Notes from the visit to the guarding contractor, for whoever picks this up.

They patrol business parks with their own staff, own their machines and repair them with hand tools. They want a wheeled security patrol robot. It drives set rounds alone, watches all round by day and night, takes a close look at anything odd (also by its heat), speaks to people and notices smoke.

- Eight hours between charges at an average draw of 130 W. Their charging posts stay: 25.6 V nominal, two contacts 270 mm apart and 345 mm above the ground, on sprung pins that reach 60 mm out.
- Walking pace, 1.4 m/s. Wet ramps of 8 degrees, door thresholds of 25 mm.
- It must turn round on a 1.4 m footpath and pass 700 mm gates. The charging bay is 950 mm deep and 1,250 mm high. Their tail lift allows 100 kg.
- The close-look cameras sit at least 850 mm up, to see over car bonnets, and turn to any bearing and 70 degrees up and down.
- The public walks around it. It stops within 0.8 m from any patrol speed, and at once if its front touches someone. Emergency stops follow ISO 13850. Without power it stays put on a ramp, yet one guard can push a dead one away.
- It lives outdoors in rain, road spray and sun.
- A battery or a wheel is changed on site in half an hour.

They would take 150 a year at about 24,000 euros, so it has to leave us for 14,000 or less in parts and labour.

We are a sheet-metal and machining shop. There are 5,000 euros for tooling on the whole robot, and two fitters to build it.

## Design

**What a round asks of the wheels**

1. **Loads.** I size for the full 100 kg. I estimate the centre of mass 124 mm behind the drive axle and 338 mm high, to be checked by weighing. Each driven wheel then carries 981 × 309/433 / 2 = 350 N, and I take three times that, 1,050 N, for a bump. An 8 degree ramp takes 137 N plus about 29 N of rolling drag, or 15 N m a wheel. A 25 mm threshold takes 350 N × 92 mm = 32 N m for a moment.

**Turning on a footpath**

2. **Two driven wheels in front, two swivel casters behind.** A steered axle can't turn on the spot. Four driven wheels can, but they add two motors, reducers and drivers to a 14,000 euro robot. Driven by the difference of two wheels, the robot sweeps a circle of 2 × 579 = 1,158 mm.
3. **Wheel sizes.** The large wheels meet a threshold first. With a 360 mm tyre its edge asks a grip of 92/155 = 0.59; a 200 mm wheel would ask 66/75 = 0.88. The 180 mm casters reach 148 mm from their swivels. At 308 mm apart they miss each other by 12 mm and the floor pan by 19 mm.
4. **Right-angle drives.** Only 356 mm lies between the reducers' faces. Two 148 mm servos with in-line gearboxes would not fit there, let alone with a battery between them. A 30:1 right-angle reducer is 76 mm deep, and its servo leans up beside the battery. The 400 W motor gives 1.27 × 30 × 0.85 = 32 N m continuously and about 60 at peak. Its 3,000 rpm would give 1.9 m/s; the drive is held to 1.4, so that it stops in time.
5. **Axle and hub.** The axle is heat-treated 42CrMo4, 20 mm, in two 6204 bearings. A bump 32 mm outside the outer bearing, plus 175 N of side scrub at the tyre, makes 65 N m, or 83 MPa. The outer bearing sees 3.7 kN of its 6.5 kN static rating. The wheel key carries 60 N m / 10 mm = 6 kN on 16 × 2.5 mm, or 150 MPa. That is too much for cast aluminium that is reversed all day, so the A356 rim is screwed to a C45 hub.

**Stopping among people**

6. **Braking is capped at 25 N m a wheel**, since the casters of a robot of only 80 kg lift at about 785 × 124/338 × 0.18 / 2 = 26. That is too near for an estimated centre of mass; the cap must be set anew after weighing. At 100 kg the cap gives 2.8 m/s². Spring brakes close at standstill with 0.7 × 30 / 0.85 = 24.7 N m; an 8 degree ramp needs 12. A key switch frees them from a standby pack.
7. **A switch strip on the bumper** stops the drivers and then allows only reverse. It is 566 mm long, as wide as the robot is over its tyres; 440 mm would leave them 63 mm outside it on each side. It has 14 mm of stroke, so the robot creeps at 0.15 m/s near anything that it senses. Two stop buttons act through a safety relay with a reset on the tail.

**Eight hours under 100 kg**

8. **Lithium iron phosphate, 25.6 V and 50 Ah.** The shift takes 1,040 Wh. Lead used to half its charge would weigh about 60 kg; this pack weighs 11.5. It stands low between the reducers. The mast's plate closes the way up, so the battery leaves downward on its floor pan.

**Seeing over bonnets**

9. **A fixed mast with a twin-pod head**, tilt axis at 988 mm. Four M6 rods clamp foot, tube and camera ring together, so each comes apart for repair. A 150 N shove on the head puts 70 N m on the lowest seam; about 0.6 kN a rod keeps it shut all round. Four ring cameras and four infrared lamps face all sides.
10. **Worm drives for pan and tilt.** A geared motor with a brake would also hold the head, but costs a brake on each axis. A 2:1 belt and a 40:1 worm give 0.14 × 80 × 0.38 = 4.3 N m. Tilt needs about 0.6 (3 kg, 20 mm off balance); pan needs about 0.3 in a 15 m/s wind. If it turns neither axis, the shove loads the upper pan bearing with 0.85 kN of 2.6, and a tilt bearing with 0.2. The pods' inner flats stand 69 mm from the pan axis and the table's rim 66.5, so the pods can look straight down.
11. **The wiper** is a small gear motor rated 0.1 N m; its blade drags about 0.03.
12. **The lidar stands on the nose**, pitched 8 degrees down to see the ground ahead. On top of the mast it would take the head's place. Here the mast hides 2 × asin(62.5/193) = 38 degrees behind it; rear rangers cover that to 1.5 m. The ring cameras look over the loudspeaker's can, which hides the ground for some 5 m behind; they or the can must move.

**A body that two fitters can build**

13. **Frame:** nineteen S235 tubes, 25 × 25 × 2, welded. **Shell:** 1.5 mm DC01, folded and welded. Moulded covers would need forms for every large face, which the tooling money doesn't allow.
14. **Electronics on two levels.** The lower 3 mm aluminium tray cools drivers and converter. The upper shelf carries what a hand must reach, and passes the hatch with 24 mm to spare across.
15. **Cables** run inside the mast. The turning head hangs on a 24-way slip ring, and the pods' leads pass the tilt shaft's 9 mm bore. An air hose feeds the smoke sensor. Head, lidar and bumper each part at a plug, the deck at a plug and two aerial sockets.

**Making, at 150 a year**

- Frame tubes: sawn and drilled in jigs, with square ends only.
- Plates and panels: laser-cut and folded, with reliefs where bends meet; mostly powder coated.
- Rim, pan base and T-housing: sand cast A356, machined at the seats. Three patterns are the main tooling.
- Axles, hubs, spindle, tilt shaft, camera ring, covers and pods: turned, with related seats in one chucking.
- Worm blocks: milled, both bearing seats bored in one pass.
- Masks, foam and rubber: laser-cut from sheet.
- Bought: tyres, casters, servos, reducers, steppers, bronze worm wheels, bearings, cameras, lidar, battery, relays and computer.

**Assembly and service**

1. Weld and coat frame and shell.
2. Fit axles, gear motors and casters, then the battery from below.
3. Fit the power tray and foam seals; lower the shell over them.
4. Fit wheels, bumper, mast and lidar.
5. Build and test the head aside, plug it, and fix it with four screws.
6. Plug the tray through the hatch, fit the shelf, and close the deck with six screws.

A wheel comes off after its cap and one nut. For the battery: deck off, unplug, four stands under the jack pads, ten floor screws.

**Check against the brief**

- Eight hours: met with a new pack, by calculation. It ends them at 19%, so a robot that turned home at 25% would do so after 7.4 hours. This one turns home at 10%: 0.9 × 1,280 / 130 = 8.9 hours. A pack that has lost a tenth is then due for change. What frost takes from it has to be worked out.
- Charging posts: met, 270 apart and 345 high. The contacts lie 32 mm inside the deck's rear edge, within the pins' reach.
- Speed: met on the level, uphill and down slopes to 5 degrees, 1.4 m/s; missed down steeper ramps, where braking holds it to 1 m/s. A question to the buyer: will that do there?
- Wet ramp and threshold: torque suffices forward; in reverse the 25 N m cap falls short of the 32 that a threshold takes from rest, so it turns round and crosses forward only. It backs into the charging bay, whose entry must be checked for a threshold. Grip to be tested.
- Footpath: met, 1,158 mm.
- Gates: met, 566 mm over tyres and bumper and 604 with both casters swung out.
- Bay: met, 808 mm long, and 1,093 high at the worst tilt.
- Mass: I expect 80 to 90 kg; to be weighed.
- Close-look cameras: met, 988 mm up, endless pan, 90 degrees each way.
- Sight all round: missed; the loudspeaker's can hides the ground for some 5 m behind from the ring cameras, so they or the can must move.
- Rounds alone, sight by night, speech, smoke: not shown. Navigation, the ring cameras' fields, the infrared lamps' reach, loudspeaker and smoke sensor are to be tested.
- Stop within 0.8 m: from 1.6 m/s down 5 degrees it would take about 0.67 m, which leaves under 0.1 s for reaction. So the drive is held to 1.4 m/s: 0.67 × (1.4/1.6)² = 0.51 m, which leaves 0.2 s. Steeper ramps are driven at 1 m/s or less. To be tested.
- Stop on touch: met only at creep speed, by calculation, in 7 to 11 mm of the strip's 14; missed at full speed. The slowing relies on software. A safety-rated scanner and speed monitor must force the creep speed instead, which weighs on the 14,000 euros; their place, fields and wiring have to be worked out.
- ISO 13850: to be assessed.
- Holding on a ramp: met, 0.7 × 30 = 21 N m a wheel without help from friction, against 12. Pushing a dead robot: to be tested.
- Rain and spray: to be tested. The foam seals press only 1 mm on the side panels. A welded shell may be off by more, so they must be wider.
- Sun: not shown; the heat in the closed body has to be worked out.
- Half-hour repairs: to be tested. The battery needs the robot raised some 150 mm to pass out under the bumper.
- Cost and tooling: not costed. Two drives, bought casters, folded sheet, sand castings and brakeless worms serve them. Parts, patterns and two fitters' hours for 150 a year must be reckoned before release.
- Known weakness: the head has no slip clutch. A 150 N shove on a pod puts 150 × 110/20 = 825 N on the bronze teeth, and about 2.2 kN on the lower pan bearing at the worst heading. One tooth alone would see 825 / (8 × 1 × 0.39) = 264 MPa, beyond cast bronze's yield: a clutch or a coarser worm pair is needed.
- Tipping: missed. That shove on the head from behind makes 148 N m; 785 N × 124 mm resists with 97. The centre of mass must lie at least 189 mm behind the axle; how, and what grip it costs, has to be worked out. But after reversing, the casters bear at 317 mm, and a shove from the front allows only 317 − 189 = 128. So they must also stand farther aft, or the robot weigh more.

The model below still lacks the scanner with its speed monitor, the balance against tipping, worm drives that stand a shove, and ring cameras with a clear view behind. I hold back its release until all four are settled, the cost is reckoned and the charging bay's entry is checked.

design.py (build123d, millimetres) builds the pieces and their assembly, and ends with product, the parts list, where each made piece names the folder of its shop programs. Its other words: bodies: what moves as one, the first standing still; joins: how the copies of a body hold; joints: a tree, each at 0 in the pose drawn; stops: copies that meet at the end of a range; couples: gears, screws, belts and cables; rolls: how it runs on the floor; cables: drawn only; order: each copy with the way it comes from, and how far; show: about six seconds of the product at work; along: threaded on before the wire is fixed; yearly: how many are made in a year; spec: the ratings, loads, sizes and flows of such a product; drives: what moves each axis; tools: tool points with their payload. Part 1 of 6:

FILE: design.py
"""Wheeled security patrol robot: two driven wheels, two casters, lidar, camera mast and a twin-pod pan-tilt head.

The origin is on the floor under the drive axle. The nose points to -y, the robot's left is +x.
"""
from functools import cache
from itertools import combinations
from math import acos, atan2, cos, degrees, hypot, pi, radians, sin, sqrt, tan

from build123d import *


X, Y, Z = Vector(1, 0, 0), Vector(0, 1, 0), Vector(0, 0, 1)
SIDES = (-1, 1)
UP, DOWN = (Align.CENTER, Align.CENTER, Align.MIN), (Align.CENTER, Align.CENTER, Align.MAX)

# Metric threads: pitch, clearance hole, hole for a clinch nut
PITCH = {1.6: 0.35, 2: 0.4, 3: 0.5, 4: 0.7, 5: 0.8, 6: 1, 8: 1.25}
CLEAR = {1.6: 1.8, 2: 2.4, 3: 3.4, 4: 4.5, 5: 5.5, 6: 6.6, 8: 9}
CLINCH_HOLE = {3: 4.2, 4: 5.4, 5: 6.4}
RIVET_HOLE, RIVET_LONG = {4: 6, 5: 7}, 11  # blind rivet nuts
GROMMET_HOLE, GROMMET_GRIP, GROMMET_WALL = 10, 2, 1.4
NUT_H = 5  # of a panel nut
SEAL_WASHER, SEAL_WASHER_T = {3: 7.5, 4: 9}, 1  # bonded sealing washers
# Ball bearings: bore, outside, width, outside of the inner ring
B6204, B6805, B625 = (20, 47, 14, 28.6), (25, 37, 7, 28.8), (5, 16, 5, 8.5)
AXLE_SEAT, HEAD_SEAT, WORM_SEAT = B6204[1] - 0.02, B6805[1] - 0.02, B625[1] - 0.01  # N7 bores in aluminium

# Shell
SHEET, SEAM = 1.5, 0.2
EDGE_BREAK = 0.3  # the panels' cut edges are brushed to this radius before folding and coating; they are drawn square
BODY_X, WING_X, TOP_Z = 200, 255, 420
BROW_Y, NOSE_Y, NOSE_TOP, NOSE_LOW = -90, -210, 308, 172
CHIN_X, CHIN_Y, CHIN_Z = 175, -140, 118
SILL_Z, SILL_END, STEP_Y = 144, 170, 215
TAIL_Y, TAIL_LOW, TAIL_KNEE, TAIL_TOP_Y = 505, 191, 377, 539
SKIRT_END, SKIRT_LOW, SKIRT_TOE = 448, 391, 358
SKIRT_EDGE = [(377, SKIRT_LOW), (-8, SKIRT_LOW), (-110, SKIRT_TOE)]
SLOT_PITCH, SLOT_W, SLOT_LONG, SLOT_AT = 41, 21, 64, 44
SLOT_X = [(k - 2.5) * SLOT_PITCH for k in range(6)]
LAMP_X, LAMP_Z, LAMP_D, LAMP_THREAD = 145, 227, 48, 40
TWIN_X, TWIN_Z, TWIN_FLANGE, TWIN_PROBE, TWIN_PITCH = 95, 218, 24, 15, 21  # the twin rangers beside the lamps
PLINTH_X, PLINTH_Y = 55, -198
PLATE_AT, PLATE_SIZE, BUTTON_AT, BUTTON_D = (438, 343), (60, 37, 2), (441, 338), 16
HATCH_X, HATCH_Y = 172, (162, 466)
COAMING_X, COAMING_Y, COAMING_H = 178, (156, 472), 50.5
GASKET_W, FOAM_T, FOAM_SQUEEZED = 10, 6, 4
STOP_ON_DECK, STOP_ON_CAN, STOP_D, STOP_DEEP = (125, 400), (36, 0), 22, 20
STOP_BLOCK, STOP_BLOCK_AT, STOP_CATCH = (30, 42, 38), 10, (0.4, 14, 2)  # the catch's depth, start and width
ISOLATOR_AT, CHARGE_AT, RELEASE_AT, RESET_AT, DOCK_AT, SOCKET_D = (70, 300), (-70, 300), (-75, 350), (75, 350), (135, 345), 22
AXLE_NOTCH, SCREW_WAY = (70, 216, 8), 10  # behind a wheel: width, top and corners of the notch, and the holes over the resistor's screws
REAR_RANGER_AT, RANGER_D = (143, 285), 18
FAN_Z, FAN, FAN_PITCH, FAN_T = 318, 80, 71.5, 25
BRIDGE_X, BRIDGE_Y, BRIDGE_Z = SLOT_PITCH, -150.5, (136, 165)
PLINTH_PLATE, SIDE_SHIM = (100, 88, 4), (22, 48, 2.5)
BAFFLE_Y, BAFFLE_Z, BAFFLE_LEADS = -115, (147, 186), SLOT_X[1:4]
BAFFLE_LEAD_Y, NOSE_SEAL_T, TRAY_SEAL_T, TRAY_SEAL_LAP, SEAL_PRESS = -127, 20, 10, 7.5, 1
RUBBER_T, RUBBER_SQUEEZED, DECK_PAD = 2, 1.6, (16, 44)

# Deck
DECK_LOW, DECK_EAVE, DECK_Z = 421, 462, 476
DECK_FOOT_Y, DECK_FRONT, DECK_CORNER, DECK_REAR = 30, 45, 485, 545
DECK_BEVEL, DECK_BROW, NOTCH_X, NOTCH_R = 50, 25, 66, 70
DECK_SCREW_Y, DECK_SCREW_Z, DECK_SCREW_PITCH = 126, 433, 25
AERIAL_AT, AERIAL_D, AERIAL_FOOT, AERIAL_TOP = (-127, 279), 16, 58, 486
STROBE_AT, STROBE_SIZE, STROBE_PITCH = (-85, 432), (150, 70, 16), 100
DOME_AT, DOME_D, DOME_H, DOME_THREAD = (24, 432), 64, 34, 12
CAN_Y, CAN_D, CAN_WALL, CAN_H, CAN_LID = 229, 138, 2, 236, 3
CAN_GAP, CAN_BASE_T, CAN_RING_D, CAN_RING_T, CAN_RING_BORE, CAN_PCD = 14, 2, 146, 6, 104, 120
SPEAKER_D, SPEAKER_PCD, AIR_PITCH, AIR_POST, CAN_LEAD_Y = 77, 68, 90, 60, 45.2
AIR_SENSOR, AIR_HOSE, HOSE_BEND, BARB = (70, 44, 110), (4, 6), 15, (3, 4.6, 9)
INLET_ANGLE, INLET_Z, INLET_THREAD, INLET_DEEP, INLET_HOOD = 60, 34, 12, 9, (20, 12)  # on the can's back

# Frame: square tube 25 x 25 x 2
TUBE, TUBE_WALL, TUBE_R = 25, 2, 3
FRAME_X = BODY_X - SHEET - SIDE_SHIM[2]
RAIL_X = FRAME_X - TUBE / 2
FLOOR_Z, REAR_Z, FRAME_TOP = 108, 224, TOP_Z - SHEET
LOW_Y, TOP_Y = (-130, 205), (-80, 495)
CROSS_LONG, CROSS_HOLE_X = 2 * (FRAME_X - TUBE), 150
POST_LONG, REAR_POST_LONG = FRAME_TOP - FLOOR_Z - 2 * TUBE, FRAME_TOP - TUBE - REAR_Z
REAR_RAIL_LONG = TOP_Y[1] - TUBE - LOW_Y[1]
FLOOR_SCREW_Y, TOP_SCREW_Y, SIDE_SCREW_Z = (-85, 40, 160), (200, 440), (233, 249, 265)
MAST_PLATE_Y, MAST_PLATE_X, MAST_PLATE_T = (-30, 125), 65, 8
MOTOR_PLATE_X, MOTOR_PLATE_T, MOTOR_PLATE_TOP = 186, 6, 235
JACK_PAD, JACK_Y, JACK_ROOM = (16, 22, 8), (-117, 250), 6

# Bumper
BUMPER_X, BUMPER_Y, BUMPER_Z, BUMPER_SECTION = 281, -229, 98, (20, 40, 1.5)
STRIP_X = 283  # as far out as the tyres; it covers the rail's plugs too
STRIP_H, STRIP_DEEP, STRIP_SCREW_X, STRIP_LEAD_X = 22, 22, (-240, 0, 240), SLOT_X[1]
BRACKET_X, ARM_T, ARM_BOLTS = 130, 6, ((-189, 137), (-180, 120))
ARM_GAP = 1.6  # a washer fills it; one more or less suits weldments that are off

# Drive wheels; lengths along the axle count from the reducer's face
TYRE_D, TYRE_W, WHEEL_X, TREAD_BLOCKS = 360, 78, 244, 44
BEAD_R, RIM_R, RIM_IN, RIM_OUT, WELL_R = 101.5, 115, 27, 31, 92.5  # 8 inch bead seat; the well is as deep as that of a 2.15 rim to ISO 4249-3
BEAD_GRIP = 0.6  # how far the bead is stretched on its seat
SPOKES, SPOKE_BACK, SPOKE_FACE, SPOKE_SWEEP = 8, 8, 28, 24
HUB_D, HUB_BACK, HUB_SEAT, HUB_BORE, CAP_D = 56, -8, 11, 42, 52
SLEEVE_BACK, SLEEVE_PILOT, SLEEVE_FLANGE, SLEEVE_PCD, SHIELD_T = -15, 32, 62, 44, 1  # the steel hub
CAP_SPIGOT, CAP_CORD, CAP_PRY = 8, -4.5, (3, 1.5)
VALVE_D, VALVE_ANGLE = 11.5, 42
MOTOR_LEAN = 45
HOUSING_LONG, HOUSING_D, HOUSING_FLANGE, HOUSING_PCD = 48, 58, (88, 8), 75
REDUCER_X = MOTOR_PLATE_X - HOUSING_FLANGE[1]
AXLE_Z, WHEEL_AT = TYRE_D / 2, WHEEL_X - REDUCER_X
RESISTOR, RESISTOR_AT, RESISTOR_PITCH = (98, 44, 26), (124, 161), 72
AXLE_BEARINGS, AXLE_SEAL = (2, 27), (25, 40, 7)
AXLE_D, AXLE_END, AXLE_COLLAR, AXLE_TIP, AXLE_THREAD = 20, -75, (41, WHEEL_AT + SLEEVE_BACK), 102, 16
AXLE_KEY, AXLE_KEY_DEEP, AXLE_KEYS = 6, 3.5, ((-40, 40), (63.5, 22))  # middle and length
REDUCER_D, REDUCER_W, REDUCER_MID, REDUCER_NECK, REDUCER_RATIO = 90, 76, -40, 95, 30
SERVO, SERVO_LONG, SERVO_PILOT, SERVO_PCD, SERVO_SHAFT = 60, 148, 50, 70, 14  # 60 mm servo face
SERVO_KEY, SERVO_KEY_DEEP, SERVO_KEY_LONG, SERVO_KEY_AT = 5, 3, 20, -18

# Casters
CASTER_X, CASTER_Y, CASTER_TRAIL, CASTER_SWING = 154, 375, 58, 90
CASTER_D, CASTER_W, CASTER_HUB_D, FORK_GAP, FORK_T = 180, 62, 98, 68, 4
SEAT_T, SEAT_SIZE = 10, (84, 150)
CASTER_TOP, CASTER_PLATE, CASTER_HOLES = REAR_Z - SEAT_T, (84, 114, 5), (58, 92)

# Battery: eight prismatic cells of 148 x 27 x 130 in a row, as low and as far aft as the frame lets them stand
BATTERY, BATTERY_Y, BATTERY_PLAY, MAT = (170, 230, 180), 61, 1, (160, 40)
BATTERY_Z = FLOOR_Z + SHEET + FOAM_SQUEEZED
STRAP_Y, STRAP_W, STRAP_HOLE_X, STRAP_FOOT = (-22, 144), 30, 100, 110
POLE_X, POLE_Y, POLE_D, POLE_H, POLE_LEAD = 45, 105, 20, 12, 8

# Electrics. Units: place, size, pitch of their screws, sockets on top
TRAY_X, TRAY_Y, TRAY_T = FRAME_X - TUBE - 1.5, (208, 502), 3
TRAY_Z, PILLAR_H = REAR_Z + TUBE + TRAY_T, 80
SHELF_X, SHELF_Y, SHELF_T = 160, (215, 466), 3
SHELF_Z = TRAY_Z + PILLAR_H + SHELF_T
PILLARS = [(side * x, y) for x, y in ((152, 293), (110, 458)) for side in SIDES]
TRAY_UNITS = {
    "Servo driver": ([(-105, 250), (105, 250)], (110, 70, 30), (94, 54), [(x, y) for y in (-22, 22) for x in (-40, -20, 0, 20, 40)]),
    "Contactor": ([(0, 250)], (60, 44, 30), (44, 0), [(x, y) for y in (-11, 11) for x in (-20, 0, 20)]),
    "Converter": ([(-125, 375)], (70, 90, 28), (50, 70), [(20, 33), (0, -33)]),
    "Safety relay": ([(-58, 375)], (45, 95, 26), (0, 70), [(x, y) for y in range(-40, 41, 16) for x in (-11, 11)]),
    "Network switch": ([(18, 365)], (90, 60, 26), (70, 0), [(x, y) for y in (-18, 18) for x in (-30, 0, 30)]),
    "Standby pack": ([(120, 380)], (80, 100, 52), (60, 70), [(x, y) for y in (-40, 40) for x in (-24, 0, 24)]),
    "Edge relay": ([(-68, 455)], (60, 34, 22), (44, 0), [(-20, -8), (0, -8), (20, -8), (-20, 8), (20, 8)]),
    "Precharger": ([(-10, 437.5)], (40, 70, 18), (0, 52), [(-10, -26), (10, -26), (0, -8)]),
    "Charge guard": ([(36, 437.5)], (44, 70, 18), (0, 52), [(x, y) for y in (-26, -9, 9, 26) for x in (-11, 11)]),
    "Amplifier": ([(0, 294)], (70, 40, 18), (52, 0), [(x, 10) for x in (-22, -4, 14)]),
}
SHELF_UNITS = {  # all that a hand must reach lies on top
    "Computer": ([(-58, 278)], (170, 120, 46), (100, 90), [(x, y) for y in (-50, 50) for x in (-60, -30, 0, 30, 60)]),
    "Inertial unit": ([(5, 361)], (40, 40, 22), (26, 0), [(0, 0)]),
    "Load fuses": ([(-88, 354)], (110, 26, 30), (90, 0), [(x, 0) for x in range(-40, 41, 20)]),
    "Router": ([(-16, 424)], (25, 80, 64), (0, 60), [(0, y) for y in (-27, -9, 9, 27)]),
    "Deck socket": ([(20, 424)], (38, 80, 16), (0, 60), [(-10, y) for y in (-27, -9, 9, 27)]),
    "Battery socket": ([(106, 239)], (92, 40, 16), (72, 0), [(-36, 0), (36, 0)]),
    "Main fuse": ([(102, 312)], (84, 90, 24), (60, 70), [(x, y) for y in (-36, -12, 12, 36) for x in (-28, 0, 28)]),
}
BATTERY_PLUG, POLE_PITCH = (46, 22, 24), 22
DECK_PLUG, DECK_PLUG_X = (16, 56, 40), 9  # a D-sub 25 hood
HEAD_PLUG, LIDAR_PLUG, EDGE_PLUG = (22, 26, 30), (12, 16, 35), (8, 10, 24)  # round plugs: coupling thread, outside, length beyond the socket
SOCKET_DEEP, SOCKET_COLLAR, SOCKET_NOSE, LIDAR_SOCKET_D, LIDAR_SOCKET_Y = 12, 3, 8, 16, 12
SOCKET, BATTERY_VOLTS = (14, 10, 5), 25.6
BOARD, BOARD_T, BOARD_PITCH, BOARD_POST = (110, 80), 1.6, (100, 70), 8
POWER_BOARD_AT, CONTROL_BOARD_AT = (98, 408), (-88, 410)
SHELF_WAY, SHELF_WAY_SIZE = (43, 293), (28, 140)  # the window that cables pass
POWER_PLUGS = {
    "supply": (-12, -31), "button": (42, -14), "hold": (30, -31),
    **{name: (15.5 * (k - 2.5), 26) for k, name in enumerate(("control", "converter", "safety", "motors", "head", "lidar"))},
}
CONTROL_PLUGS = {
    **{name: (12 * k - 36, -34) for k, name in enumerate(("ranger 1", "ranger 2", "right lamp", "ranger 3", "ranger 4", "left lamp", "ring lamps"))},
    **{name: (12 * k - 36, 34) for k, name in enumerate(("hold", "ranger 5", "ranger 6", "strobe", "fan", "air", "safety"))},
    **{name: (-49, y) for name, y in (("pan home", -19), ("pan motor", -6), ("motors", 7), ("supply", 18))},
    **{name: (49, 13 * k - 19.5) for k, name in enumerate(("head", "computer", "drives", "inertial"))},
    "charge": (33, -19), "edge": (6, -22), "release": (17, -22), "battery": (36, 1.5),
}
HEAD_PLUGS = {"slip ring": (0, -38), "tilt motor": (-38, -4), "tilt home": (38, 8), "zoom": (-17, 30), "wiper": (0, 30), "thermal": (17, 30)}

# Lidar
LIDAR_Y, PEDESTAL_D, PEDESTAL_WALL, PEDESTAL_H = -143, 72, 2, 143
PEDESTAL_FLANGE, PEDESTAL_PCD = (95, 3), 84
SEAT_D, SEAT_RIM, SEAT_FLOOR, LIDAR_PITCH = 95, 33, 19, 8
LIDAR_D, LIDAR_TOP_D, LIDAR_BAND, LIDAR_H = 88, 83, (14, 48), 85
LIDAR_CORD, DRAIN_D, DRAIN_Z = (76, 2), 3, 99
SEAT_DRAIN_Z, SEAT_DRAIN_LONG = 14.5, 5.5
LIDAR_SCREW, LIDAR_LEAD, LIDAR_DOWEL_X = 6.35, (22, LIDAR_PLUG[1] + 2), 30  # 1/4-20 thread and two dowels; the lead's hole passes its plug
BRIM_D, BRIM_Z, BRIM_T, CROWN_D, CROWN_Z, CAP_SKIRT_D = 152, 85, 4, (110, 102), 110, 94

# Mast
MAST_Y, FOOT_D, FOOT_WALL, FOOT_TOP = 50, 118, 2, 518
FOOT_FLANGE, FOOT_BOLTS = (130, 150, 8), (92, 116)
JOINT_D, JOINT_H, MAST_D, MAST_WALL, RING_Z = 121, 9, 125, 3, 712
RING_D, RING_H, RING_BORE, RING_THROAT, RING_LEDGE, RING_PCD = 140, 94, 124, 110, 6, 132
WINDOW_Z, WINDOW_D, WINDOW_THREAD, WINDOW_SINK = 765, 32, 24, 4
ROD_PCD, SPIDER_T, MAST_WAY, ROD_SPRING = 96, 5, 70, (6.4, 14, 1.5)
EYE_LONG, EYE_FLAT, EYE_PLAY, EYE_NUT, EYE_GASKET, EYE_SQUEEZED = 24, 22.5, 0.2, 30, 1, 0.8
EYE_WAY, EYE_WAY_PCD = 16, 58
CLOCK_ANGLE, CLOCK_IN = 75, 10  # the screws that set the mast's heading, from each tube's end
MAST_SPIGOT_LONG, MAST_CORD, MAST_CORD_IN, MAST_GROOVE, TUBE_CONE = 15, 3, 4, 4, 2  # an O-ring lies between each seam and its screw, so it passes no hole
WEEP_Z, MAST_DAM = 5, (84, 10)
RING_SEAM_Z, RING_SEAM, TYPE_PLATE = 22, (1, 0.5), (20, 12, 1)
FLANGE, FLANGE_R, FLANGE_H, FLANGE_RIM, FLANGE_CONE, FLANGE_BORE, FLANGE_BOLTS = 150, 20, 30, 12, 188, 118, 116
FLANGE_PILOT = 124
HEAD_Z = RING_Z + RING_H + FLANGE_H

# Head
BASE_D, BASE_H, BASE_PLATE, BASE_BORE, BASE_ROOF = 123, 50, 12, 116, 44
BASE_BOSS, PAN_BEARINGS, PAN_SEAL = (48, 74), (41, 60), (28, 37, 4)
SNAP_RING = (33.6, 38.2, 1.5)  # SB 37: bore, groove, thickness
SPINDLE_FLANGE, SPINDLE_PCD, SPINDLE_PILOT = (50, 76, 81), 39, 20
TABLE_Z, TABLE_D, TABLE_H, SPIGOT_LONG = 888, 133, 20, 14
TILT_Z, BARREL_D, BARREL_X, NECK_D, HOUSING_WALL = 988, 124, 62, 122, 4
NECK_LONG, NECK_BLEND = TILT_Z - TABLE_Z - TABLE_H, 8
BARREL_SEAT, NECK_SEAT, SEAT_SCREW, CORD, LEAD_IN = 117, 115, 5, 1.5, 0.8
MOUTH, MOUTH_CONE, SEAT_STEP = 1, 0.9, 8  # a seat is so much wider where screws cross it, so that its O-ring passes their holes untouched
THROAT_X = 45  # the neck opens into the barrel only between the covers' seats
COVER_T, COVER_HOLLOW, TILT_SEAL = 5, 108, (25, 32, 4)
SHAFT_D, SHAFT_BORE, SHAFT_COLLAR, SHAFT_NECK, SHAFT_PCD = 25, 9, 28, 19, 15
SHAFT_DOWEL, SHAFT_DOWEL_DEEP, SHAFT_CORD, SHAFT_GROOVE = (3, 8), 5, (21, 1), (1.5, 0.75)
TILT_END, TILT_STOP_R, TILT_STOP_HEAD, TILT_TRACK, COVER_PRY = 92, 26, 7, (8, 2.6), 1  # the controller keeps to 90 degrees
SHAFT_WAY, SHAFT_KEY, SHAFT_KEY_LONG, SHAFT_KEY_AT = (28, 8), 4, 14, -3
HEAD_BOARD_D, HEAD_BOARD_BORE, HEAD_BOARD_PCD, HEAD_BOARD_POST = 100, 32, 88, 6
SLIP_D, SLIP_LONG, SLIP_ROTOR, SLIP_PITCH, SLIP_POSTS, SLIP_POST_H = 15.5, 40, 8, 22, (22, 22), 35
SLIP_PLATE_T, SLIP_SLEEVE = 2, (7.5, 12, 8)
PAN_NUT = (38, 7, 1.5)  # KM5: outside, height, pitch
TAB_WASHER, TABS, TAB_W, TAB_DEEP, TAB_SLOT_LONG = (32, 42, 1.25), 13, 5, 2, 15  # MB5: ring, over the tabs, thickness
VENT_THREAD, VENT_R = 6, 40

# Worm drive, the same for pan and tilt: z is the wheel's axis, the worm lies along x
MODULE, TEETH, WHEEL_FACE, BACKLASH = 1, 40, 8, 0.06  # 0.17 degrees, which covers the scatter of the dowelled centre distance
WORM_D, WORM_HALF, WORM_LEAD, WORM_SHIM = 12, 11, pi * MODULE, 0.2
WHEEL_R = MODULE * TEETH / 2
WORM_Y = -WHEEL_R - WORM_D / 2
WHEEL_HALF, WHEEL_HUB, MOUNT_Z, BOSS_D = 11, 35, 14, 42
BLOCK_X, BLOCK_Y, BLOCK_LOW, CHEEK_X, BLOCK_BACK = (-23, 20), (-45, -16), -11, 15, -34
BLOCK_SCREW_X, BLOCK_SCREW_Y, PLATE_SCREW_Z, STEPPER_PLATE_T = 9, -38.5, (-6, 9), 3
BLOCK_SINK = (10, 3.5)
BLOCK_DOWEL, BLOCK_DOWEL_X, BLOCK_DOWEL_Y, BLOCK_DOWEL_IN = (4, 16), (-18, 0), -39.5, (6, 8)  # so deep in the block: pan's stand proud for pliers, tilt's are flush
UNMESH = (0.35, 1.65)  # so far along its axis and off the wheel, the worm passes the throat's rim
STEPPER, STEPPER_LONG, STEPPER_PITCH, STEPPER_PILOT, STEPPER_AT = 42.3, 34, 31, 22, (-31.5, -42.3)  # NEMA 17
PULLEY_TEETH, PULLEY_X, PULLEY_LONG, BELT_W = (32, 16), 23.5, 14, 6  # GT2
HOME_Y, HOME_SCREW_Y, MAGNET_Z = 26, 36, -7.5
TILT_WHEEL_X = 45

# Pods: z points ahead, y up, from the tilt axis
POD_X, POD_D, POD_W, POD_BORE, POD_FRONT, POD_REAR = 110, 88, 82, 76, 80, -88
SHAFT_HALF = POD_X - POD_W / 2
BEZEL_T, END_T, POD_SPIGOT, POD_SCREW_IN, POD_SCREW_ANGLE, POD_ACCESS = 8, 6, 12, 4, 30, 26
POD_STEP, CAMERA_SOCKET, DESICCANT = 6.5, (9, 4, 5), (24, 5, 20)
MASK_D, MASK_W, MASK_T, LENS_D, LENS_WAY = 78, 72, 3, 44, 40
VISOR_R, VISOR_ARC, VISOR_LAND, VISOR_LOW, VISOR_LIP, VISOR_FRONT = 48, (-40, 62), 3, -23, -41.5, (92, 68, 55)
SLED_W, SLED_Y, SLED_T, SLED_FRONT, SLED_SCREW_X, SLED_SCREW_Z = 36, -22, 2, 25, 10, (-20, 15)
ZOOM_SPAN, THERMAL_SPAN = (-40, 52), (-28, 24)
WIPER_Y, WIPER_LONG, WIPER_PARK, WIPER_SWEEP, WIPER_PITCH = -31, 50, 151, 120, 9
WIPER_GLAND, BLADE_PRESS, WIPER_W = (4.7, 1.3), 0.3, 5
PARK_PIN, PARK_PIN_AT, PARK_PIN_DEEP = (3, 14), 8.5, 5


# ---------------------------------------------------------------- ways of drawing

def spot(x, y, z, out=Z, across=None):
    """A place whose own z points out of the face that it lies on."""
    return Plane((x, y, z), x_dir=across, z_dir=out).location


def ring_of(pcd, count, z=0, start=0, out=Z):
    turns = [radians(start + k * 360 / count) for k in range(count)]
    return [spot(pcd / 2 * cos(a), pcd / 2 * sin(a), z, out) for a in turns]


def grid_of(pitch, z=0, centre=(0, 0), out=Z):
    """Four places on a rectangle, or two in a line if one pitch is 0."""
    xs, ys = ([-p / 2, p / 2] if p else [0] for p in pitch)
    return [spot(centre[0] + x, centre[1] + y, z, out) for x in xs for y in ys]


def radial(r, angles, z):
    return [spot(r * cos(radians(a)), r * sin(radians(a)), z, (cos(radians(a)), sin(radians(a)), 0), Z) for a in angles]


def on(frames, places):
    return [frame * place for frame in frames for place in places]


def raised(places, by):
    return [place * Pos(0, 0, by) for place in places]


def behind(places, by):
    """The same holes, seen from the far side of a wall."""
    return [place * Pos(0, 0, -by) * Rot(180, 0, 0) for place in places]


def outline(corners, plane=Plane.XY):
    """A face from its corners; a third number rounds that corner."""
    area = sum(a[0] * b[1] - a[1] * b[0] for a, b in zip(corners, corners[1:] + corners[:1]))
    with BuildSketch(plane) as sketch:
        Polygon(*[c[:2] for c in (corners if area > 0 else corners[::-1])], align=None)
        for corner in corners:
            if len(corner) > 2:
                fillet(sketch.vertices().sort_by_distance(corner[:2])[0], corner[2])
    return sketch.sketch


def section(*profiles):
    """Half the section of a round piece, from (radius, z) corners."""
    return outline([corner for profile in profiles for corner in profile], Plane.XZ)


def holes(places, d, depth):
    with Locations(*places):
        Cylinder(d / 2, depth, align=DOWN, mode=Mode.SUBTRACT)


def tapped(places, m, depth):
    """Blind threads; the tap drill goes two pitches deeper."""
    holes(places, m, depth)
    holes(places, m - PITCH[m], depth + 2 * PITCH[m])


def stepped_bore(seat, step, deep):
    """Corners of a seat from its mouth at z = 0 down: wide where the screws cross it, then a cone that leads the O-ring in."""
    wide = (seat + MOUTH) / 2
    return [(wide + LEAD_IN / 2, 0), (wide, -LEAD_IN / 2), (wide, -step - 0.2), (seat / 2, -step - 0.2 - MOUTH_CONE), (seat / 2, -deep)]


def stepped_spigot(seat, step, long, z=0):
    """Corners of the spigot for such a seat, from its tip up to its shoulder at z."""
    r, wide = seat / 2 - 0.05, (seat + MOUTH) / 2 - 0.05
    return [(r - 0.6, z - long), (r, z - long + 0.6), (r, z - step), (wide, z - step + MOUTH / 2), (wide, z)]


def seats(places, seat, step, deep):
    bore = revolve(section([(0, 0)], stepped_bore(seat, step, deep), [(0, -deep)]), Axis.Z, mode=Mode.PRIVATE)
    with Locations(*places):
        add(bore, mode=Mode.SUBTRACT)


def corners_of(points):
    return list(zip(points, points[1:] + points[:1]))


def folded(facets, outward, t=SHEET, r=None):
    """Sheet metal from its outer facets. Facets with a common edge are bent there, to the inside radius r.

    outward points out of the first facet."""
    r = r or t
    facets = [[Vector(p) for p in facet] for facet in facets]
    normal = lambda facet: sum((a.cross(b) for a, b in corners_of(facet)), Vector()).normalized()
    common = lambda f, g: [(k, m) for k, (a, b) in enumerate(corners_of(f)) for m, (c, d) in enumerate(corners_of(g)) if a == d and b == c]
    if normal(facets[0]).dot(Vector(outward)) < 0:
        facets[0].reverse()
    for j in range(1, len(facets)):
        if not any(common(f, facets[j]) for f in facets[:j]):
            facets[j].reverse()
    normals, flats, solids = [normal(f) for f in facets], [list(f) for f in facets], []
    for i, j in combinations(range(len(facets)), 2):
        for k, m in common(facets[i], facets[j]):
            a, b = corners_of(facets[i])[k]
            n, along = normals[i], (b - a).normalized()
            angle = n.get_angle(normals[j])
            convex = along.cross(normals[j]).dot(n) < 0
            setback = (r + t if convex else r) * tan(radians(angle / 2))
            for flat, first, inward in ((flats[i], k, n.cross(along)), (flats[j], m, along.cross(normals[j]))):
                for corner in (first, (first + 1) % len(flat)):
                    flat[corner] = flat[corner] + inward * setback
            a, b = (p + n.cross(along) * setback for p in (a, b))
            edge = Face(Wire.make_polygon([a, b, b - n * t, a - n * t]))
            solids.append(Solid.revolve(edge, angle, Axis(a - n * (r + t) if convex else a + n * r, n.cross(normals[j]))))
    solids += [Solid.extrude(Face(Wire.make_polygon(flat)), n * -t) for flat, n in zip(flats, normals)]
    return solids[0].fuse(*solids[1:]).clean()


def bent_strip(path, width, outward, plane=Plane.XZ, t=SHEET):
    """A strip bent along a path on its outer face."""
    point = lambda p, side: plane.from_local_coords((*p, side * width / 2))
    return folded([[point(a, -1), point(b, -1), point(b, 1), point(a, 1)] for a, b in zip(path, path[1:])], outward, t)


def inset(path, by):
    """An open path moved to its right."""
    normals = [Vector(b[1] - a[1], a[0] - b[0]).normalized() for a, b in zip(path, path[1:])]
    pairs = zip(normals[:1] + normals, normals + normals[-1:])
    return [tuple(Vector(p) + (m + n) * (by / (1 + m.dot(n))))[:2] for p, (m, n) in zip(path, pairs)]


def flatted(d, across, plane=Plane.XY):
    """A circle with two upright flats."""
    with BuildSketch(plane) as sketch:
        Circle(d / 2)
        Rectangle(across, d + 2, mode=Mode.INTERSECT)
    return sketch.sketch


def pad(long, wide, z, r):
    with BuildSketch(Plane.XY.offset(z)) as sketch:
        RectangleRounded(long, wide, r)
    return sketch.sketch


def hexagon(across, z=0):
    with BuildSketch(Plane.XY.offset(z)) as sketch:
        RegularPolygon(across / 2, 6, major_radius=False)
    return sketch.sketch


def d_shape(d, across, z=0):
    """The section of a shaft with one flat, toward +x."""
    with BuildSketch(Plane.XY.offset(z)) as sketch:
        Circle(d / 2)
        with Locations((across, 0)):
            Rectangle(d, d, mode=Mode.SUBTRACT)
    return sketch.sketch


def key_seat(r, z, long, wide):
    """The outline of a form A key along z, on the +x side of a shaft."""
    with BuildSketch(Plane((r, 0, z), x_dir=Z, z_dir=X)) as sketch:
        SlotOverall(long, wide)
    return sketch.sketch


def cord_groove(seat, z):
    """Corners of an O-ring groove in a spigot, going up; the cord is squeezed by a fifth."""
    r, floor = seat / 2 - 0.05, seat / 2 - 0.8 * CORD
    return [(r, z - 1.1), (floor, z - 1.1), (floor, z + 1.1), (r, z + 1.1)]


# ---------------------------------------------------------------- standard parts

@cache
def make_ring(bore, outside, high):
    with BuildPart() as ring:
        Cylinder(outside / 2, high, align=UP)
        Cylinder(bore / 2, high, align=UP, mode=Mode.SUBTRACT)
    return ring.part


def make_rivet_nut(m):
    """Countersunk flush; its thread lies below z = 0."""
    with BuildPart() as nut:
        Cylinder(RIVET_HOLE[m] / 2, RIVET_LONG, align=DOWN)  # without its head and the bulge that setting raises
        holes([Location()], m, RIVET_LONG)
    return nut.part


def make_seal_washer(m):
    return make_ring(m, SEAL_WASHER[m], SEAL_WASHER_T)  # steel ring and squeezed rubber lip in one


def make_grommet(hole=GROMMET_HOLE, grip=GROMMET_GRIP):
    """The sheet's face is z = 0."""
    r, bore = hole / 2, hole / 2 - GROMMET_WALL
    with BuildPart() as grommet:
        revolve(section([(bore, 2, 0.8), (r + 1.5, 2, 0.8), (r + 1.5, 0), (r, 0), (r, -grip), (r + 1, -grip), (r - 0.3, -grip - 2), (bore, -grip - 2)]), Axis.Z)  # without the membrane that the leads pierce
    return grommet.part


def make_inner_ring(size):
    return make_ring(size[0], size[3], size[2])


def make_outer_ring(size):
    return make_ring(size[3] + 0.6, size[1], size[2])


@cache
def make_screw(standard, m, long):
    """ISO4762 cap, ISO7380 button, ISO10642 countersunk, ISO4017 hexagon and ISO4026 set screws."""
    key = {1.6: 1.5, 2: 1.5, 3: 2.5, 4: 3, 5: 4, 6: 5, LIDAR_SCREW: 4.8, 8: 6}[m]
    with BuildPart() as screw:
        Cylinder(m / 2, long, align=DOWN)
        chamfer(screw.edges().sort_by(Axis.Z)[0], min(0.12 * m, 0.6))
        if standard == "ISO4762":
            Cylinder({1.6: 3, 2: 3.8, 3: 5.5, 4: 7, 5: 8.5, 6: 10, LIDAR_SCREW: 9.5}[m] / 2, m, align=UP)
            chamfer(screw.edges().sort_by(Axis.Z)[-1], 0.1 * m)
            extrude(hexagon(key, m), -0.55 * m, mode=Mode.SUBTRACT)
        elif standard == "ISO7380":
            r, high = (1.9 if m < 6 else 1.75) * m / 2, 0.55 * m
            with BuildSketch(Plane.XZ):
                with BuildLine():
                    Polyline((0.42 * m, high), (0, high), (0, 0), (r, 0), (r, 0.15 * high))
                    RadiusArc((r, 0.15 * high), (0.42 * m, high), -1.1 * m)
                make_face()
            revolve(axis=Axis.Z)
            extrude(hexagon(0.62 * m, high), -0.35 * m, mode=Mode.SUBTRACT)
        elif standard == "ISO10642":
            Cone(m / 2, 1.12 * m, 0.62 * m, align=DOWN)
            extrude(hexagon(0.62 * m), -0.4 * m, mode=Mode.SUBTRACT)
        elif standard == "ISO4017":
            extrude(hexagon({6: 10, 8: 13}[m]), {6: 4, 8: 5.3}[m])
        else:
            extrude(hexagon(m / 2), -0.4 * long, mode=Mode.SUBTRACT)
    return screw.part


@cache
def make_nut(m, across, high, collar=0):
    """A hexagon nut, a lock nut with its collar, or a hexagon pillar."""
    with BuildPart() as nut:
        extrude(hexagon(across), high)
        if collar:
            with Locations((0, 0, high)):
                Cone(0.47 * across, 0.4 * across, collar, align=UP)
        holes([spot(0, 0, high + collar)], m, high + collar)
    return nut.part


@cache
def make_clinch_nut(m):
    d, high = {3: (6.3, 1.5), 4: (7.9, 2), 5: (8.7, 2)}[m]
    with BuildPart() as nut:
        Cylinder(d / 2, high, align=UP)
        Cylinder(CLINCH_HOLE[m] / 2, 0.9, align=DOWN)
        holes([spot(0, 0, high)], m, high + 0.9)
    return nut.part


STUD = 4  # length of a board post's male thread


@cache
def make_stud_post(high):
    """An M3 post, male below and female above."""
    with BuildPart() as post:
        extrude(hexagon(5.5), high)
        Cylinder(1.5, STUD, align=DOWN)
        holes([spot(0, 0, high)], 3, min(high - 0.5, 8))
    return post.part


@cache
def make_key(wide, long):
    """DIN 6885 A, lying along z with its underside at x = 0."""
    with BuildPart() as key:
        extrude(key_seat(0, 0, long, wide), wide)
    return key.part


@cache
def make_o_ring(bore, cord=CORD):
    with BuildPart() as ring:
        Torus((bore + cord) / 2, cord / 2)
    return ring.part


@cache
def make_snap_ring():
    with BuildPart() as ring:
        add(make_ring(*SNAP_RING))
        Box(SNAP_RING[1], 6, SNAP_RING[2], align=(Align.MIN, Align.CENTER, Align.MIN), mode=Mode.SUBTRACT)
    return ring.part


@cache
def make_lip_seal(bore, outside, wide):
    lip, case = bore / 2, outside / 2
    with BuildPart() as seal:
        revolve(section([(case, 0), (case, wide), (lip + 0.8, wide), (lip, wide / 2), (lip, wide / 4), (lip + 1.2, wide / 4), (lip + 1.6, wide - 1.2), (case - 1.2, wide - 1.2), (case - 1.2, 0)]), Axis.Z)
    return seal.part


@cache
def make_disc(d, high):
    with BuildPart() as disc:
        Cylinder(d / 2, high, align=UP)
    return disc.part


# ---------------------------------------------------------------- frame (welded, black)

TUBE_HOLES = {  # for rivet nuts or as vents, in one wall of a tube that lies along its own z
    "low rail": [spot(0, -TUBE / 2, y - LOW_Y[0], -Y) for y in FLOOR_SCREW_Y],
    "top rail": [spot(0, -TUBE / 2, y - TOP_Y[0], -Y) for y in TOP_SCREW_Y],
    "cross tube": [spot(0, -TUBE / 2, CROSS_LONG / 2 + side * CROSS_HOLE_X, -Y) for side in SIDES],
    "rear post": [spot(0, -TUBE / 2, z - REAR_Z, -Y) for z in SIDE_SCREW_Z],
    "post": [spot(0, -TUBE / 2, POST_LONG / 2, -Y)],
    "rear rail": [spot(0, -TUBE / 2, REAR_RAIL_LONG / 4, -Y)],
}
VENT = 4  # lets the air out of a tube that is welded shut


def square_tube(long, places, d):
    with BuildPart() as tube:
        with BuildSketch():
            RectangleRounded(TUBE, TUBE, TUBE_R)
            RectangleRounded(TUBE - 2 * TUBE_WALL, TUBE - 2 * TUBE_WALL, TUBE_R - TUBE_WALL, mode=Mode.SUBTRACT)
        extrude(amount=long)
        holes(places, d, TUBE_WALL)
    return tube.part


@cache
def make_low_rail():
    return square_tube(LOW_Y[1] - LOW_Y[0], TUBE_HOLES["low rail"], RIVET_HOLE[5])


@cache
def make_top_rail():
    return square_tube(TOP_Y[1] - TOP_Y[0], TUBE_HOLES["top rail"], RIVET_HOLE[5])


@cache
def make_cross_tube():
    return square_tube(CROSS_LONG, TUBE_HOLES["cross tube"], RIVET_HOLE[5])


@cache
def make_post():
    return square_tube(POST_LONG, TUBE_HOLES["post"], VENT)


@cache
def make_rear_post():
    return square_tube(REAR_POST_LONG, TUBE_HOLES["rear post"], RIVET_HOLE[4])


@cache
def make_rear_rail():
    return square_tube(REAR_RAIL_LONG, TUBE_HOLES["rear rail"], VENT)


HOUSING_BOLTS = ring_of(HOUSING_PCD, 4)


@cache
def make_motor_plate():
    """x runs aft from the axle. Housing and reducer meet inboard of it, so its thickness is no part of the bearings' stack."""
    front, rear = TOP_Y[0] + TUBE, LOW_Y[1] - TUBE
    low, top = FLOOR_Z + TUBE - AXLE_Z, MOTOR_PLATE_TOP - AXLE_Z
    with BuildPart() as plate:
        extrude(outline([(front, low), (rear, low), (rear, top), (front, top)]), MOTOR_PLATE_T)
        holes([spot(0, 0, MOTOR_PLATE_T)], HOUSING_D + 0.6, MOTOR_PLATE_T)
        holes(grid_of((RESISTOR_PITCH, 0), MOTOR_PLATE_T, (RESISTOR_AT[0], RESISTOR_AT[1] - AXLE_Z)), CLEAR[4], MOTOR_PLATE_T)
        holes(on([Pos(0, 0, MOTOR_PLATE_T) * Rot(0, 0, MOTOR_LEAN)], HOUSING_BOLTS), CLEAR[6], MOTOR_PLATE_T)
    return plate.part


CASTER_SEAT_HOLES = grid_of(CASTER_HOLES, out=-Z)


@cache
def make_caster_seat():
    with BuildPart() as seat:
        with BuildSketch():
            RectangleRounded(*SEAT_SIZE, 4)
            Circle(22, mode=Mode.SUBTRACT)
        extrude(amount=SEAT_T)
        holes(CASTER_SEAT_HOLES, 8, SEAT_T)
    return seat.part


MAST_PLATE_HOLES = grid_of(FOOT_BOLTS)


@cache
def make_mast_plate():
    """Its top is z = 0, its origin the mast's axis."""
    front, rear = (y - MAST_Y for y in MAST_PLATE_Y)
    with BuildPart() as plate:
        extrude(outline([(-MAST_PLATE_X, front), (MAST_PLATE_X, front), (MAST_PLATE_X, rear), (-MAST_PLATE_X, rear)]), -MAST_PLATE_T)
        holes([spot(0, 0, 0)], MAST_WAY, MAST_PLATE_T)
        holes(MAST_PLATE_HOLES, 8, MAST_PLATE_T)
    return plate.part


@cache
def make_jack_pad():
    """Four stands under these leave the floor pan free to come down with the battery."""
    with BuildPart() as jack_pad:
        extrude(pad(*JACK_PAD[:2], 0, 4), -JACK_PAD[2])
    return jack_pad.part


ARM_HOLES = [spot(y, z, ARM_T) for y, z in ARM_BOLTS]


@cache
def make_bumper_bracket():
    """Drawn in the side view: its x and y are the robot's y and z."""
    with BuildPart() as bracket:
        extrude(outline([(LOW_Y[0], 111), (LOW_Y[0], 130), (-166, 130, 4), (-179, 145, 4), (-198, 145, 7), (-198, 111, 7)]), ARM_T)
        holes(ARM_HOLES, CLEAR[6], ARM_T)
    return bracket.part


FLOOR_SCREWS = [spot(side * RAIL_X, y, FLOOR_Z - SHEET, -Z) for side in SIDES for y in FLOOR_SCREW_Y]
FLOOR_SCREWS += [spot(side * CROSS_HOLE_X, y, FLOOR_Z - SHEET, -Z) for side in SIDES for y in (LOW_Y[0] + TUBE / 2, LOW_Y[1] - TUBE / 2)]
STRAP_SCREWS = [spot(side * STRAP_HOLE_X, y, FLOOR_Z - SHEET, -Z) for y in STRAP_Y for side in SIDES]


@cache
def make_floor_pan():
    """Closes the battery bay below, and behind toward the casters."""
    low, rear, x = FLOOR_Z - SHEET, LOW_Y[1] + 2 * SHEET + SEAM, FRAME_X - 1
    step, top = REAR_Z - 4, REAR_Z + TUBE
    notch = (RAIL_X - JACK_PAD[0] / 2 - JACK_ROOM, JACK_Y[0] + JACK_PAD[1] / 2 + JACK_ROOM)
    floor = both([(notch[0], LOW_Y[0], low), (*notch, low), (x, notch[1], low), (x, rear, low)])
    wall = [(u, rear, z) for u, z in ((x, low), (-x, low), (-x, step), (3 - TRAY_X, step), (3 - TRAY_X, top), (TRAY_X - 3, top), (TRAY_X - 3, step), (x, step))]
    with BuildPart() as pan:
        add(folded([floor, wall], -Z))
        holes(FLOOR_SCREWS + STRAP_SCREWS, CLEAR[5], SHEET)
    return pan.part


@cache
def make_battery_tray():
    half = BATTERY[1] / 2 + SHEET + BATTERY_PLAY
    with BuildPart() as tray:
        add(bent_strip([(-half, 25), (-half, 0), (half, 0), (half, 25)], 2 * STRAP_FOOT, -Y, Plane.YZ))
        holes([spot(side * STRAP_HOLE_X, y - BATTERY_Y, SHEET) for y in STRAP_Y for side in SIDES], CLEAR[5], SHEET)
    return tray.part


@cache
def make_battery_mat():
    """Presses the battery up into its strap."""
    with BuildPart() as mat:
        with BuildSketch():
            RectangleRounded(*MAT, 8)
        extrude(amount=FOAM_T)
    return mat.part


STRAP_NUTS, STRAP_LEG = grid_of((2 * STRAP_HOLE_X, 0), SHEET), BATTERY[0] / 2 + SHEET + BATTERY_PLAY


@cache
def make_battery_strap():
    leg, top = STRAP_LEG, FOAM_SQUEEZED + BATTERY[2] + SHEET
    with BuildPart() as strap:
        add(bent_strip([(-STRAP_FOOT, SHEET), (-leg, SHEET), (-leg, top), (leg, top), (leg, SHEET), (STRAP_FOOT, SHEET)], STRAP_W, Z))
        holes(STRAP_NUTS, CLINCH_HOLE[5], SHEET)
    return strap.part


POLES, BATTERY_DATA = grid_of((2 * POLE_X, 0), BATTERY[2], (0, POLE_Y - BATTERY_Y)), (0, POLE_Y - BATTERY_Y, BATTERY[2])


@cache
def make_battery():
    with BuildPart() as battery:
        Box(*BATTERY, align=UP)
        fillet(battery.edges().filter_by(Axis.Z), 8)
        chamfer(battery.faces().sort_by(Axis.Z)[-1].edges(), 3)
        with Locations(*POLES):
            Cylinder(POLE_D / 2, POLE_H, align=UP)
        with Locations(BATTERY_DATA):
            Box(*SOCKET, align=UP)
        with Locations((0, -30, BATTERY[2])):
            Box(110, 30, 10, align=DOWN, mode=Mode.SUBTRACT)  # grip
    return battery.part


@cache
def make_pole_boot():
    """Stretched over a pole and its lug; the lead leaves by the neck."""
    r, neck, top = POLE_D / 2 - 0.3, POLE_LEAD / 2, POLE_H + 20
    with BuildPart() as boot:
        revolve(section([(r, 0), (r + 2, 0), (r + 2, POLE_H + 2), (neck + 1.5, POLE_H + 6), (neck + 1.5, top), (neck, top), (neck, POLE_H + 3), (r, POLE_H)]), Axis.Z)
    return boot.part


# ---------------------------------------------------------------- shell (welded, white)

SLOPE = (NOSE_Y - BROW_Y) / (NOSE_TOP - TOP_Z)
CHIN = Plane((0, NOSE_Y, NOSE_LOW), x_dir=X, z_dir=(0, CHIN_Z - NOSE_LOW, NOSE_Y - CHIN_Y))  # its -y runs down the chin
CHIN_LONG = hypot(CHIN_Y - NOSE_Y, CHIN_Z - NOSE_LOW)
LAMPS = [spot(side * LAMP_X, NOSE_Y, LAMP_Z, -Y) for side in SIDES]
TWINS = [spot(side * TWIN_X, NOSE_Y, TWIN_Z, -Y, X) for side in SIDES]
TOP_SCREWS = [spot(side * RAIL_X, y, TOP_Z) for side in SIDES for y in TOP_SCREW_Y]
MAST = Pos(0, MAST_Y, TOP_Z)
DECK_PLAN = [(WING_X, DECK_CORNER), (WING_X - DECK_REAR + DECK_CORNER, DECK_REAR)]


def slope_y(z):
    return BROW_Y + (z - TOP_Z) * SLOPE


def slope_z(y):
    return TOP_Z + (y - BROW_Y) / SLOPE


def both(half):
    """A facet from its left half."""
    return half + [(-x, y, z) for x, y, z in reversed(half)]

@cache
def make_hood():
    """Shoulder, skirts, slope, nose and chin in one blank."""
    relief, edge = 4, WING_X - SHEET - SEAM  # reliefs where two bends meet
    brow = (WING_X - relief, BROW_Y, TOP_Z)
    top = [brow, (WING_X, BROW_Y + relief, TOP_Z), (WING_X, SKIRT_END, TOP_Z), (WING_X - 3, DECK_CORNER, TOP_Z), (DECK_PLAN[1][0] - 1, DECK_REAR - 2, TOP_Z)]
    cheek = [(edge, TOP_Z - 5), (edge, SKIRT_TOE), (222, 346), (211, 338), (BODY_X, NOSE_TOP + 5), (BODY_X, NOSE_TOP)]
    slope = [brow] + [(x, slope_y(z), z) for x, z in cheek]
    nose = [slope[-1], (BODY_X, NOSE_Y, NOSE_LOW)]
    chin = [nose[-1], (CHIN_X, CHIN_Y, CHIN_Z)]
    skirt = [(BROW_Y + relief, TOP_Z), (SKIRT_END, TOP_Z), (SKIRT_END - 2, TOP_Z - 5), *SKIRT_EDGE, (slope_y(SKIRT_TOE), SKIRT_TOE), (slope_y(TOP_Z - 5), TOP_Z - 5), (BROW_Y + relief, TOP_Z - 5)]
    with BuildPart() as hood:
        add(folded([both(top), both(slope), both(nose), both(chin), *[[(side * WING_X, y, z) for y, z in skirt] for side in SIDES]], Z))
        with BuildSketch(CHIN):
            with Locations(*[(x, -SLOT_AT) for x in SLOT_X]):
                SlotOverall(SLOT_LONG, SLOT_W, rotation=90)
            with Locations(*[(side * BRACKET_X, -CHIN_LONG) for side in SIDES]):
                SlotOverall(54, ARM_T + 3, rotation=90)  # the bumper's brackets pass here
        extrude(amount=-SHEET, mode=Mode.SUBTRACT)
        with BuildSketch(Plane.XY.offset(TOP_Z)):
            with Locations((0, sum(HATCH_Y) / 2)):
                RectangleRounded(2 * HATCH_X, HATCH_Y[1] - HATCH_Y[0], 12)
        extrude(amount=-SHEET, mode=Mode.SUBTRACT)
        with BuildSketch(*TWINS):
            SlotCenterToCenter(TWIN_PITCH, RANGER_D)
        extrude(amount=-SHEET, mode=Mode.SUBTRACT)
        holes(LAMPS, LAMP_THREAD + 0.5, SHEET)
        holes(TOP_SCREWS, CLEAR[5], SHEET)
        holes(on([MAST], MAST_PLATE_HOLES), CLEAR[8], SHEET)
        holes([MAST], MAST_WAY, SHEET)
        holes([spot(0, LIDAR_Y + LIDAR_SOCKET_Y, slope_z(LIDAR_Y + LIDAR_SOCKET_Y), (0, -1, SLOPE))], 50, SHEET)  # lidar lead
    return hood.part


TAIL_PATH = [(TAIL_TOP_Y, TOP_Z - SHEET - 1), (TAIL_Y, TAIL_KNEE), (TAIL_Y, TAIL_LOW)]
SIDE_SCREWS = [(TOP_Y[1] - TUBE / 2, z) for z in SIDE_SCREW_Z]


def side_panel(button):
    """Drawn in the side view: its x and y are the robot's y and z."""
    _, chin, nose, brow, _ = inset([(CHIN_Y, CHIN_Z), (NOSE_Y, NOSE_LOW), (NOSE_Y, NOSE_TOP), (BROW_Y, TOP_Z), (TAIL_Y, TOP_Z)], SHEET)
    top, knee, foot = inset(TAIL_PATH, SHEET)
    with BuildPart() as panel:
        extrude(outline([(NOSE_Y + 10, SILL_Z, 4), (chin[0], NOSE_LOW + 3, 4), (*nose, 5), (*brow, 5), (top[0], FRAME_TOP), knee, foot, (STEP_Y, TAIL_LOW, 10), (SILL_END, SILL_Z, 10)]), SHEET)
        with BuildSketch():
            with Locations((0, SILL_Z)):
                RectangleRounded(AXLE_NOTCH[0], 2 * (AXLE_NOTCH[1] - SILL_Z), AXLE_NOTCH[2])  # drops over the axle housing, and leaves its four screws free
            with Locations(RESISTOR_AT), GridLocations(RESISTOR_PITCH, 0, 2, 1):
                Circle(SCREW_WAY / 2)
            with Locations(*SIDE_SCREWS):
                Circle(CLEAR[4] / 2)
            if button:
                with Locations(BUTTON_AT):
                    Circle(BUTTON_D / 2 + 0.15)
        extrude(amount=SHEET, mode=Mode.SUBTRACT)
    return panel.part


@cache
def make_right_side():
    return side_panel(button=True)


@cache
def make_left_side():
    return side_panel(button=False)


@cache
def make_side_shim():
    """Fills the gap that lets the shell down over the frame; 0.5 and 1.5 thick ones are kept for a frame that is off."""
    with BuildPart() as shim:
        with BuildSketch():
            RectangleRounded(*SIDE_SHIM[:2], 3)
            with Locations(*[(0, z - SIDE_SCREW_Z[1]) for z in SIDE_SCREW_Z]):
                Circle(CLEAR[4] / 2, mode=Mode.SUBTRACT)
        extrude(amount=SIDE_SHIM[2])
    return shim.part


def on_tail(x, z):
    return spot(x, TAIL_Y, z, Y, -X)


DOCKS = [on_tail(side * DOCK_AT[0], DOCK_AT[1]) for side in SIDES]
TAIL_FITTINGS = [on_tail(*at) for at in (ISOLATOR_AT, CHARGE_AT, RELEASE_AT, RESET_AT)] + DOCKS
REAR_RANGERS = [on_tail(side * REAR_RANGER_AT[0], REAR_RANGER_AT[1]) for side in SIDES]
FAN_HOLES = grid_of((FAN_PITCH, FAN_PITCH))


@cache
def make_tail():
    with BuildPart() as tail:
        add(bent_strip(TAIL_PATH, 2 * BODY_X, Y, Plane.YZ))
        holes(TAIL_FITTINGS, SOCKET_D + 0.3, SHEET)  # 22.3 panel holes
        holes(REAR_RANGERS, RANGER_D, SHEET)
        holes([on_tail(0, FAN_Z)], FAN - 4, SHEET)
        holes(on([on_tail(0, FAN_Z)], FAN_HOLES), CLEAR[4], SHEET)
    return tail.part


PEDESTAL = Pos(0, LIDAR_Y, TOP_Z)
PEDESTAL_HOLES = ring_of(PEDESTAL_PCD, 4, start=45)


@cache
def make_plinth():
    """The box on the slope that carries the lidar's pedestal."""
    x, inner, back, foot = PLINTH_X, PLINTH_X - SHEET - SEAM, BROW_Y - 7, PLINTH_Y + SHEET
    top = [(x - 3.5, PLINTH_Y, TOP_Z), (x, PLINTH_Y + 3.5, TOP_Z), (x, back, TOP_Z), (x - 3, BROW_Y - 1.7, TOP_Z)]
    front = [top[0], (inner, PLINTH_Y, TOP_Z - 5), (inner, PLINTH_Y, slope_z(foot))]
    cheek = [top[1][1:], top[2][1:], (back, slope_z(back)), (PLINTH_Y, slope_z(PLINTH_Y)), (PLINTH_Y, TOP_Z - 5)]
    with BuildPart() as plinth:
        add(folded([both(top), both(front), *[[(side * x, y, z) for y, z in cheek] for side in SIDES]], Z))
        holes([PEDESTAL], 50, SHEET)
        holes(on([PEDESTAL], PEDESTAL_HOLES), CLEAR[4], SHEET)
    return plinth.part


@cache
def make_plinth_plate():
    """Stiffens the plinth's top and takes the pedestal's screws and the lidar's socket; its top is z = 0."""
    with BuildPart() as plate:
        with BuildSketch():
            RectangleRounded(*PLINTH_PLATE[:2], 6)
            with Locations((0, LIDAR_SOCKET_Y)):
                Circle(LIDAR_SOCKET_D / 2 + 0.15, mode=Mode.SUBTRACT)
        extrude(amount=-PLINTH_PLATE[2])
        holes(PEDESTAL_HOLES, 4, PLINTH_PLATE[2])
    return plate.part


BRIDGE_RANGERS = [spot(x, BRIDGE_Y - SHEET, sum(BRIDGE_Z) / 2, -Y) for x in SLOT_X[2:4]]


@cache
def make_ranger_bridge():
    """Holds two rangers that look level through the chin's middle slots, over the bumper."""
    low, top = BRIDGE_Z
    chin_y = lambda z: NOSE_Y + ((NOSE_LOW - z) * (CHIN_Y - NOSE_Y) + SHEET * CHIN_LONG) / (NOSE_LOW - CHIN_Z)  # its inner face
    face = [(BRIDGE_X, BRIDGE_Y, low), (BRIDGE_X, BRIDGE_Y, top)]
    legs = [[(side * BRIDGE_X, y, z) for y, z in ((BRIDGE_Y, low), (BRIDGE_Y, top), (chin_y(top), top), (chin_y(low), low))] for side in SIDES]
    with BuildPart() as bridge:
        add(folded([both(face), *legs], Y))
        holes(BRIDGE_RANGERS, RANGER_D, SHEET)
    return bridge.part


BAFFLE_HOLES = [spot(x, BAFFLE_LEAD_Y, BAFFLE_Z[1]) for x in BAFFLE_LEADS]


@cache
def make_baffle():
    """Walls the chin's open slots off from the battery bay; what comes in runs out below."""
    low, top = BAFFLE_Z
    with BuildPart() as baffle:
        add(bent_strip([(NOSE_Y + SHEET, top), (BAFFLE_Y, top), (BAFFLE_Y, low)], 2 * (BODY_X - SHEET), Z, Plane.YZ))
        holes(BAFFLE_HOLES, GROMMET_HOLE, SHEET)
    return baffle.part


SEAL_X = BODY_X - SHEET + SEAL_PRESS


def mirrored(half):
    """An outline from its left half."""
    return half + [(-x, *rest) for x, *rest in reversed(half)]
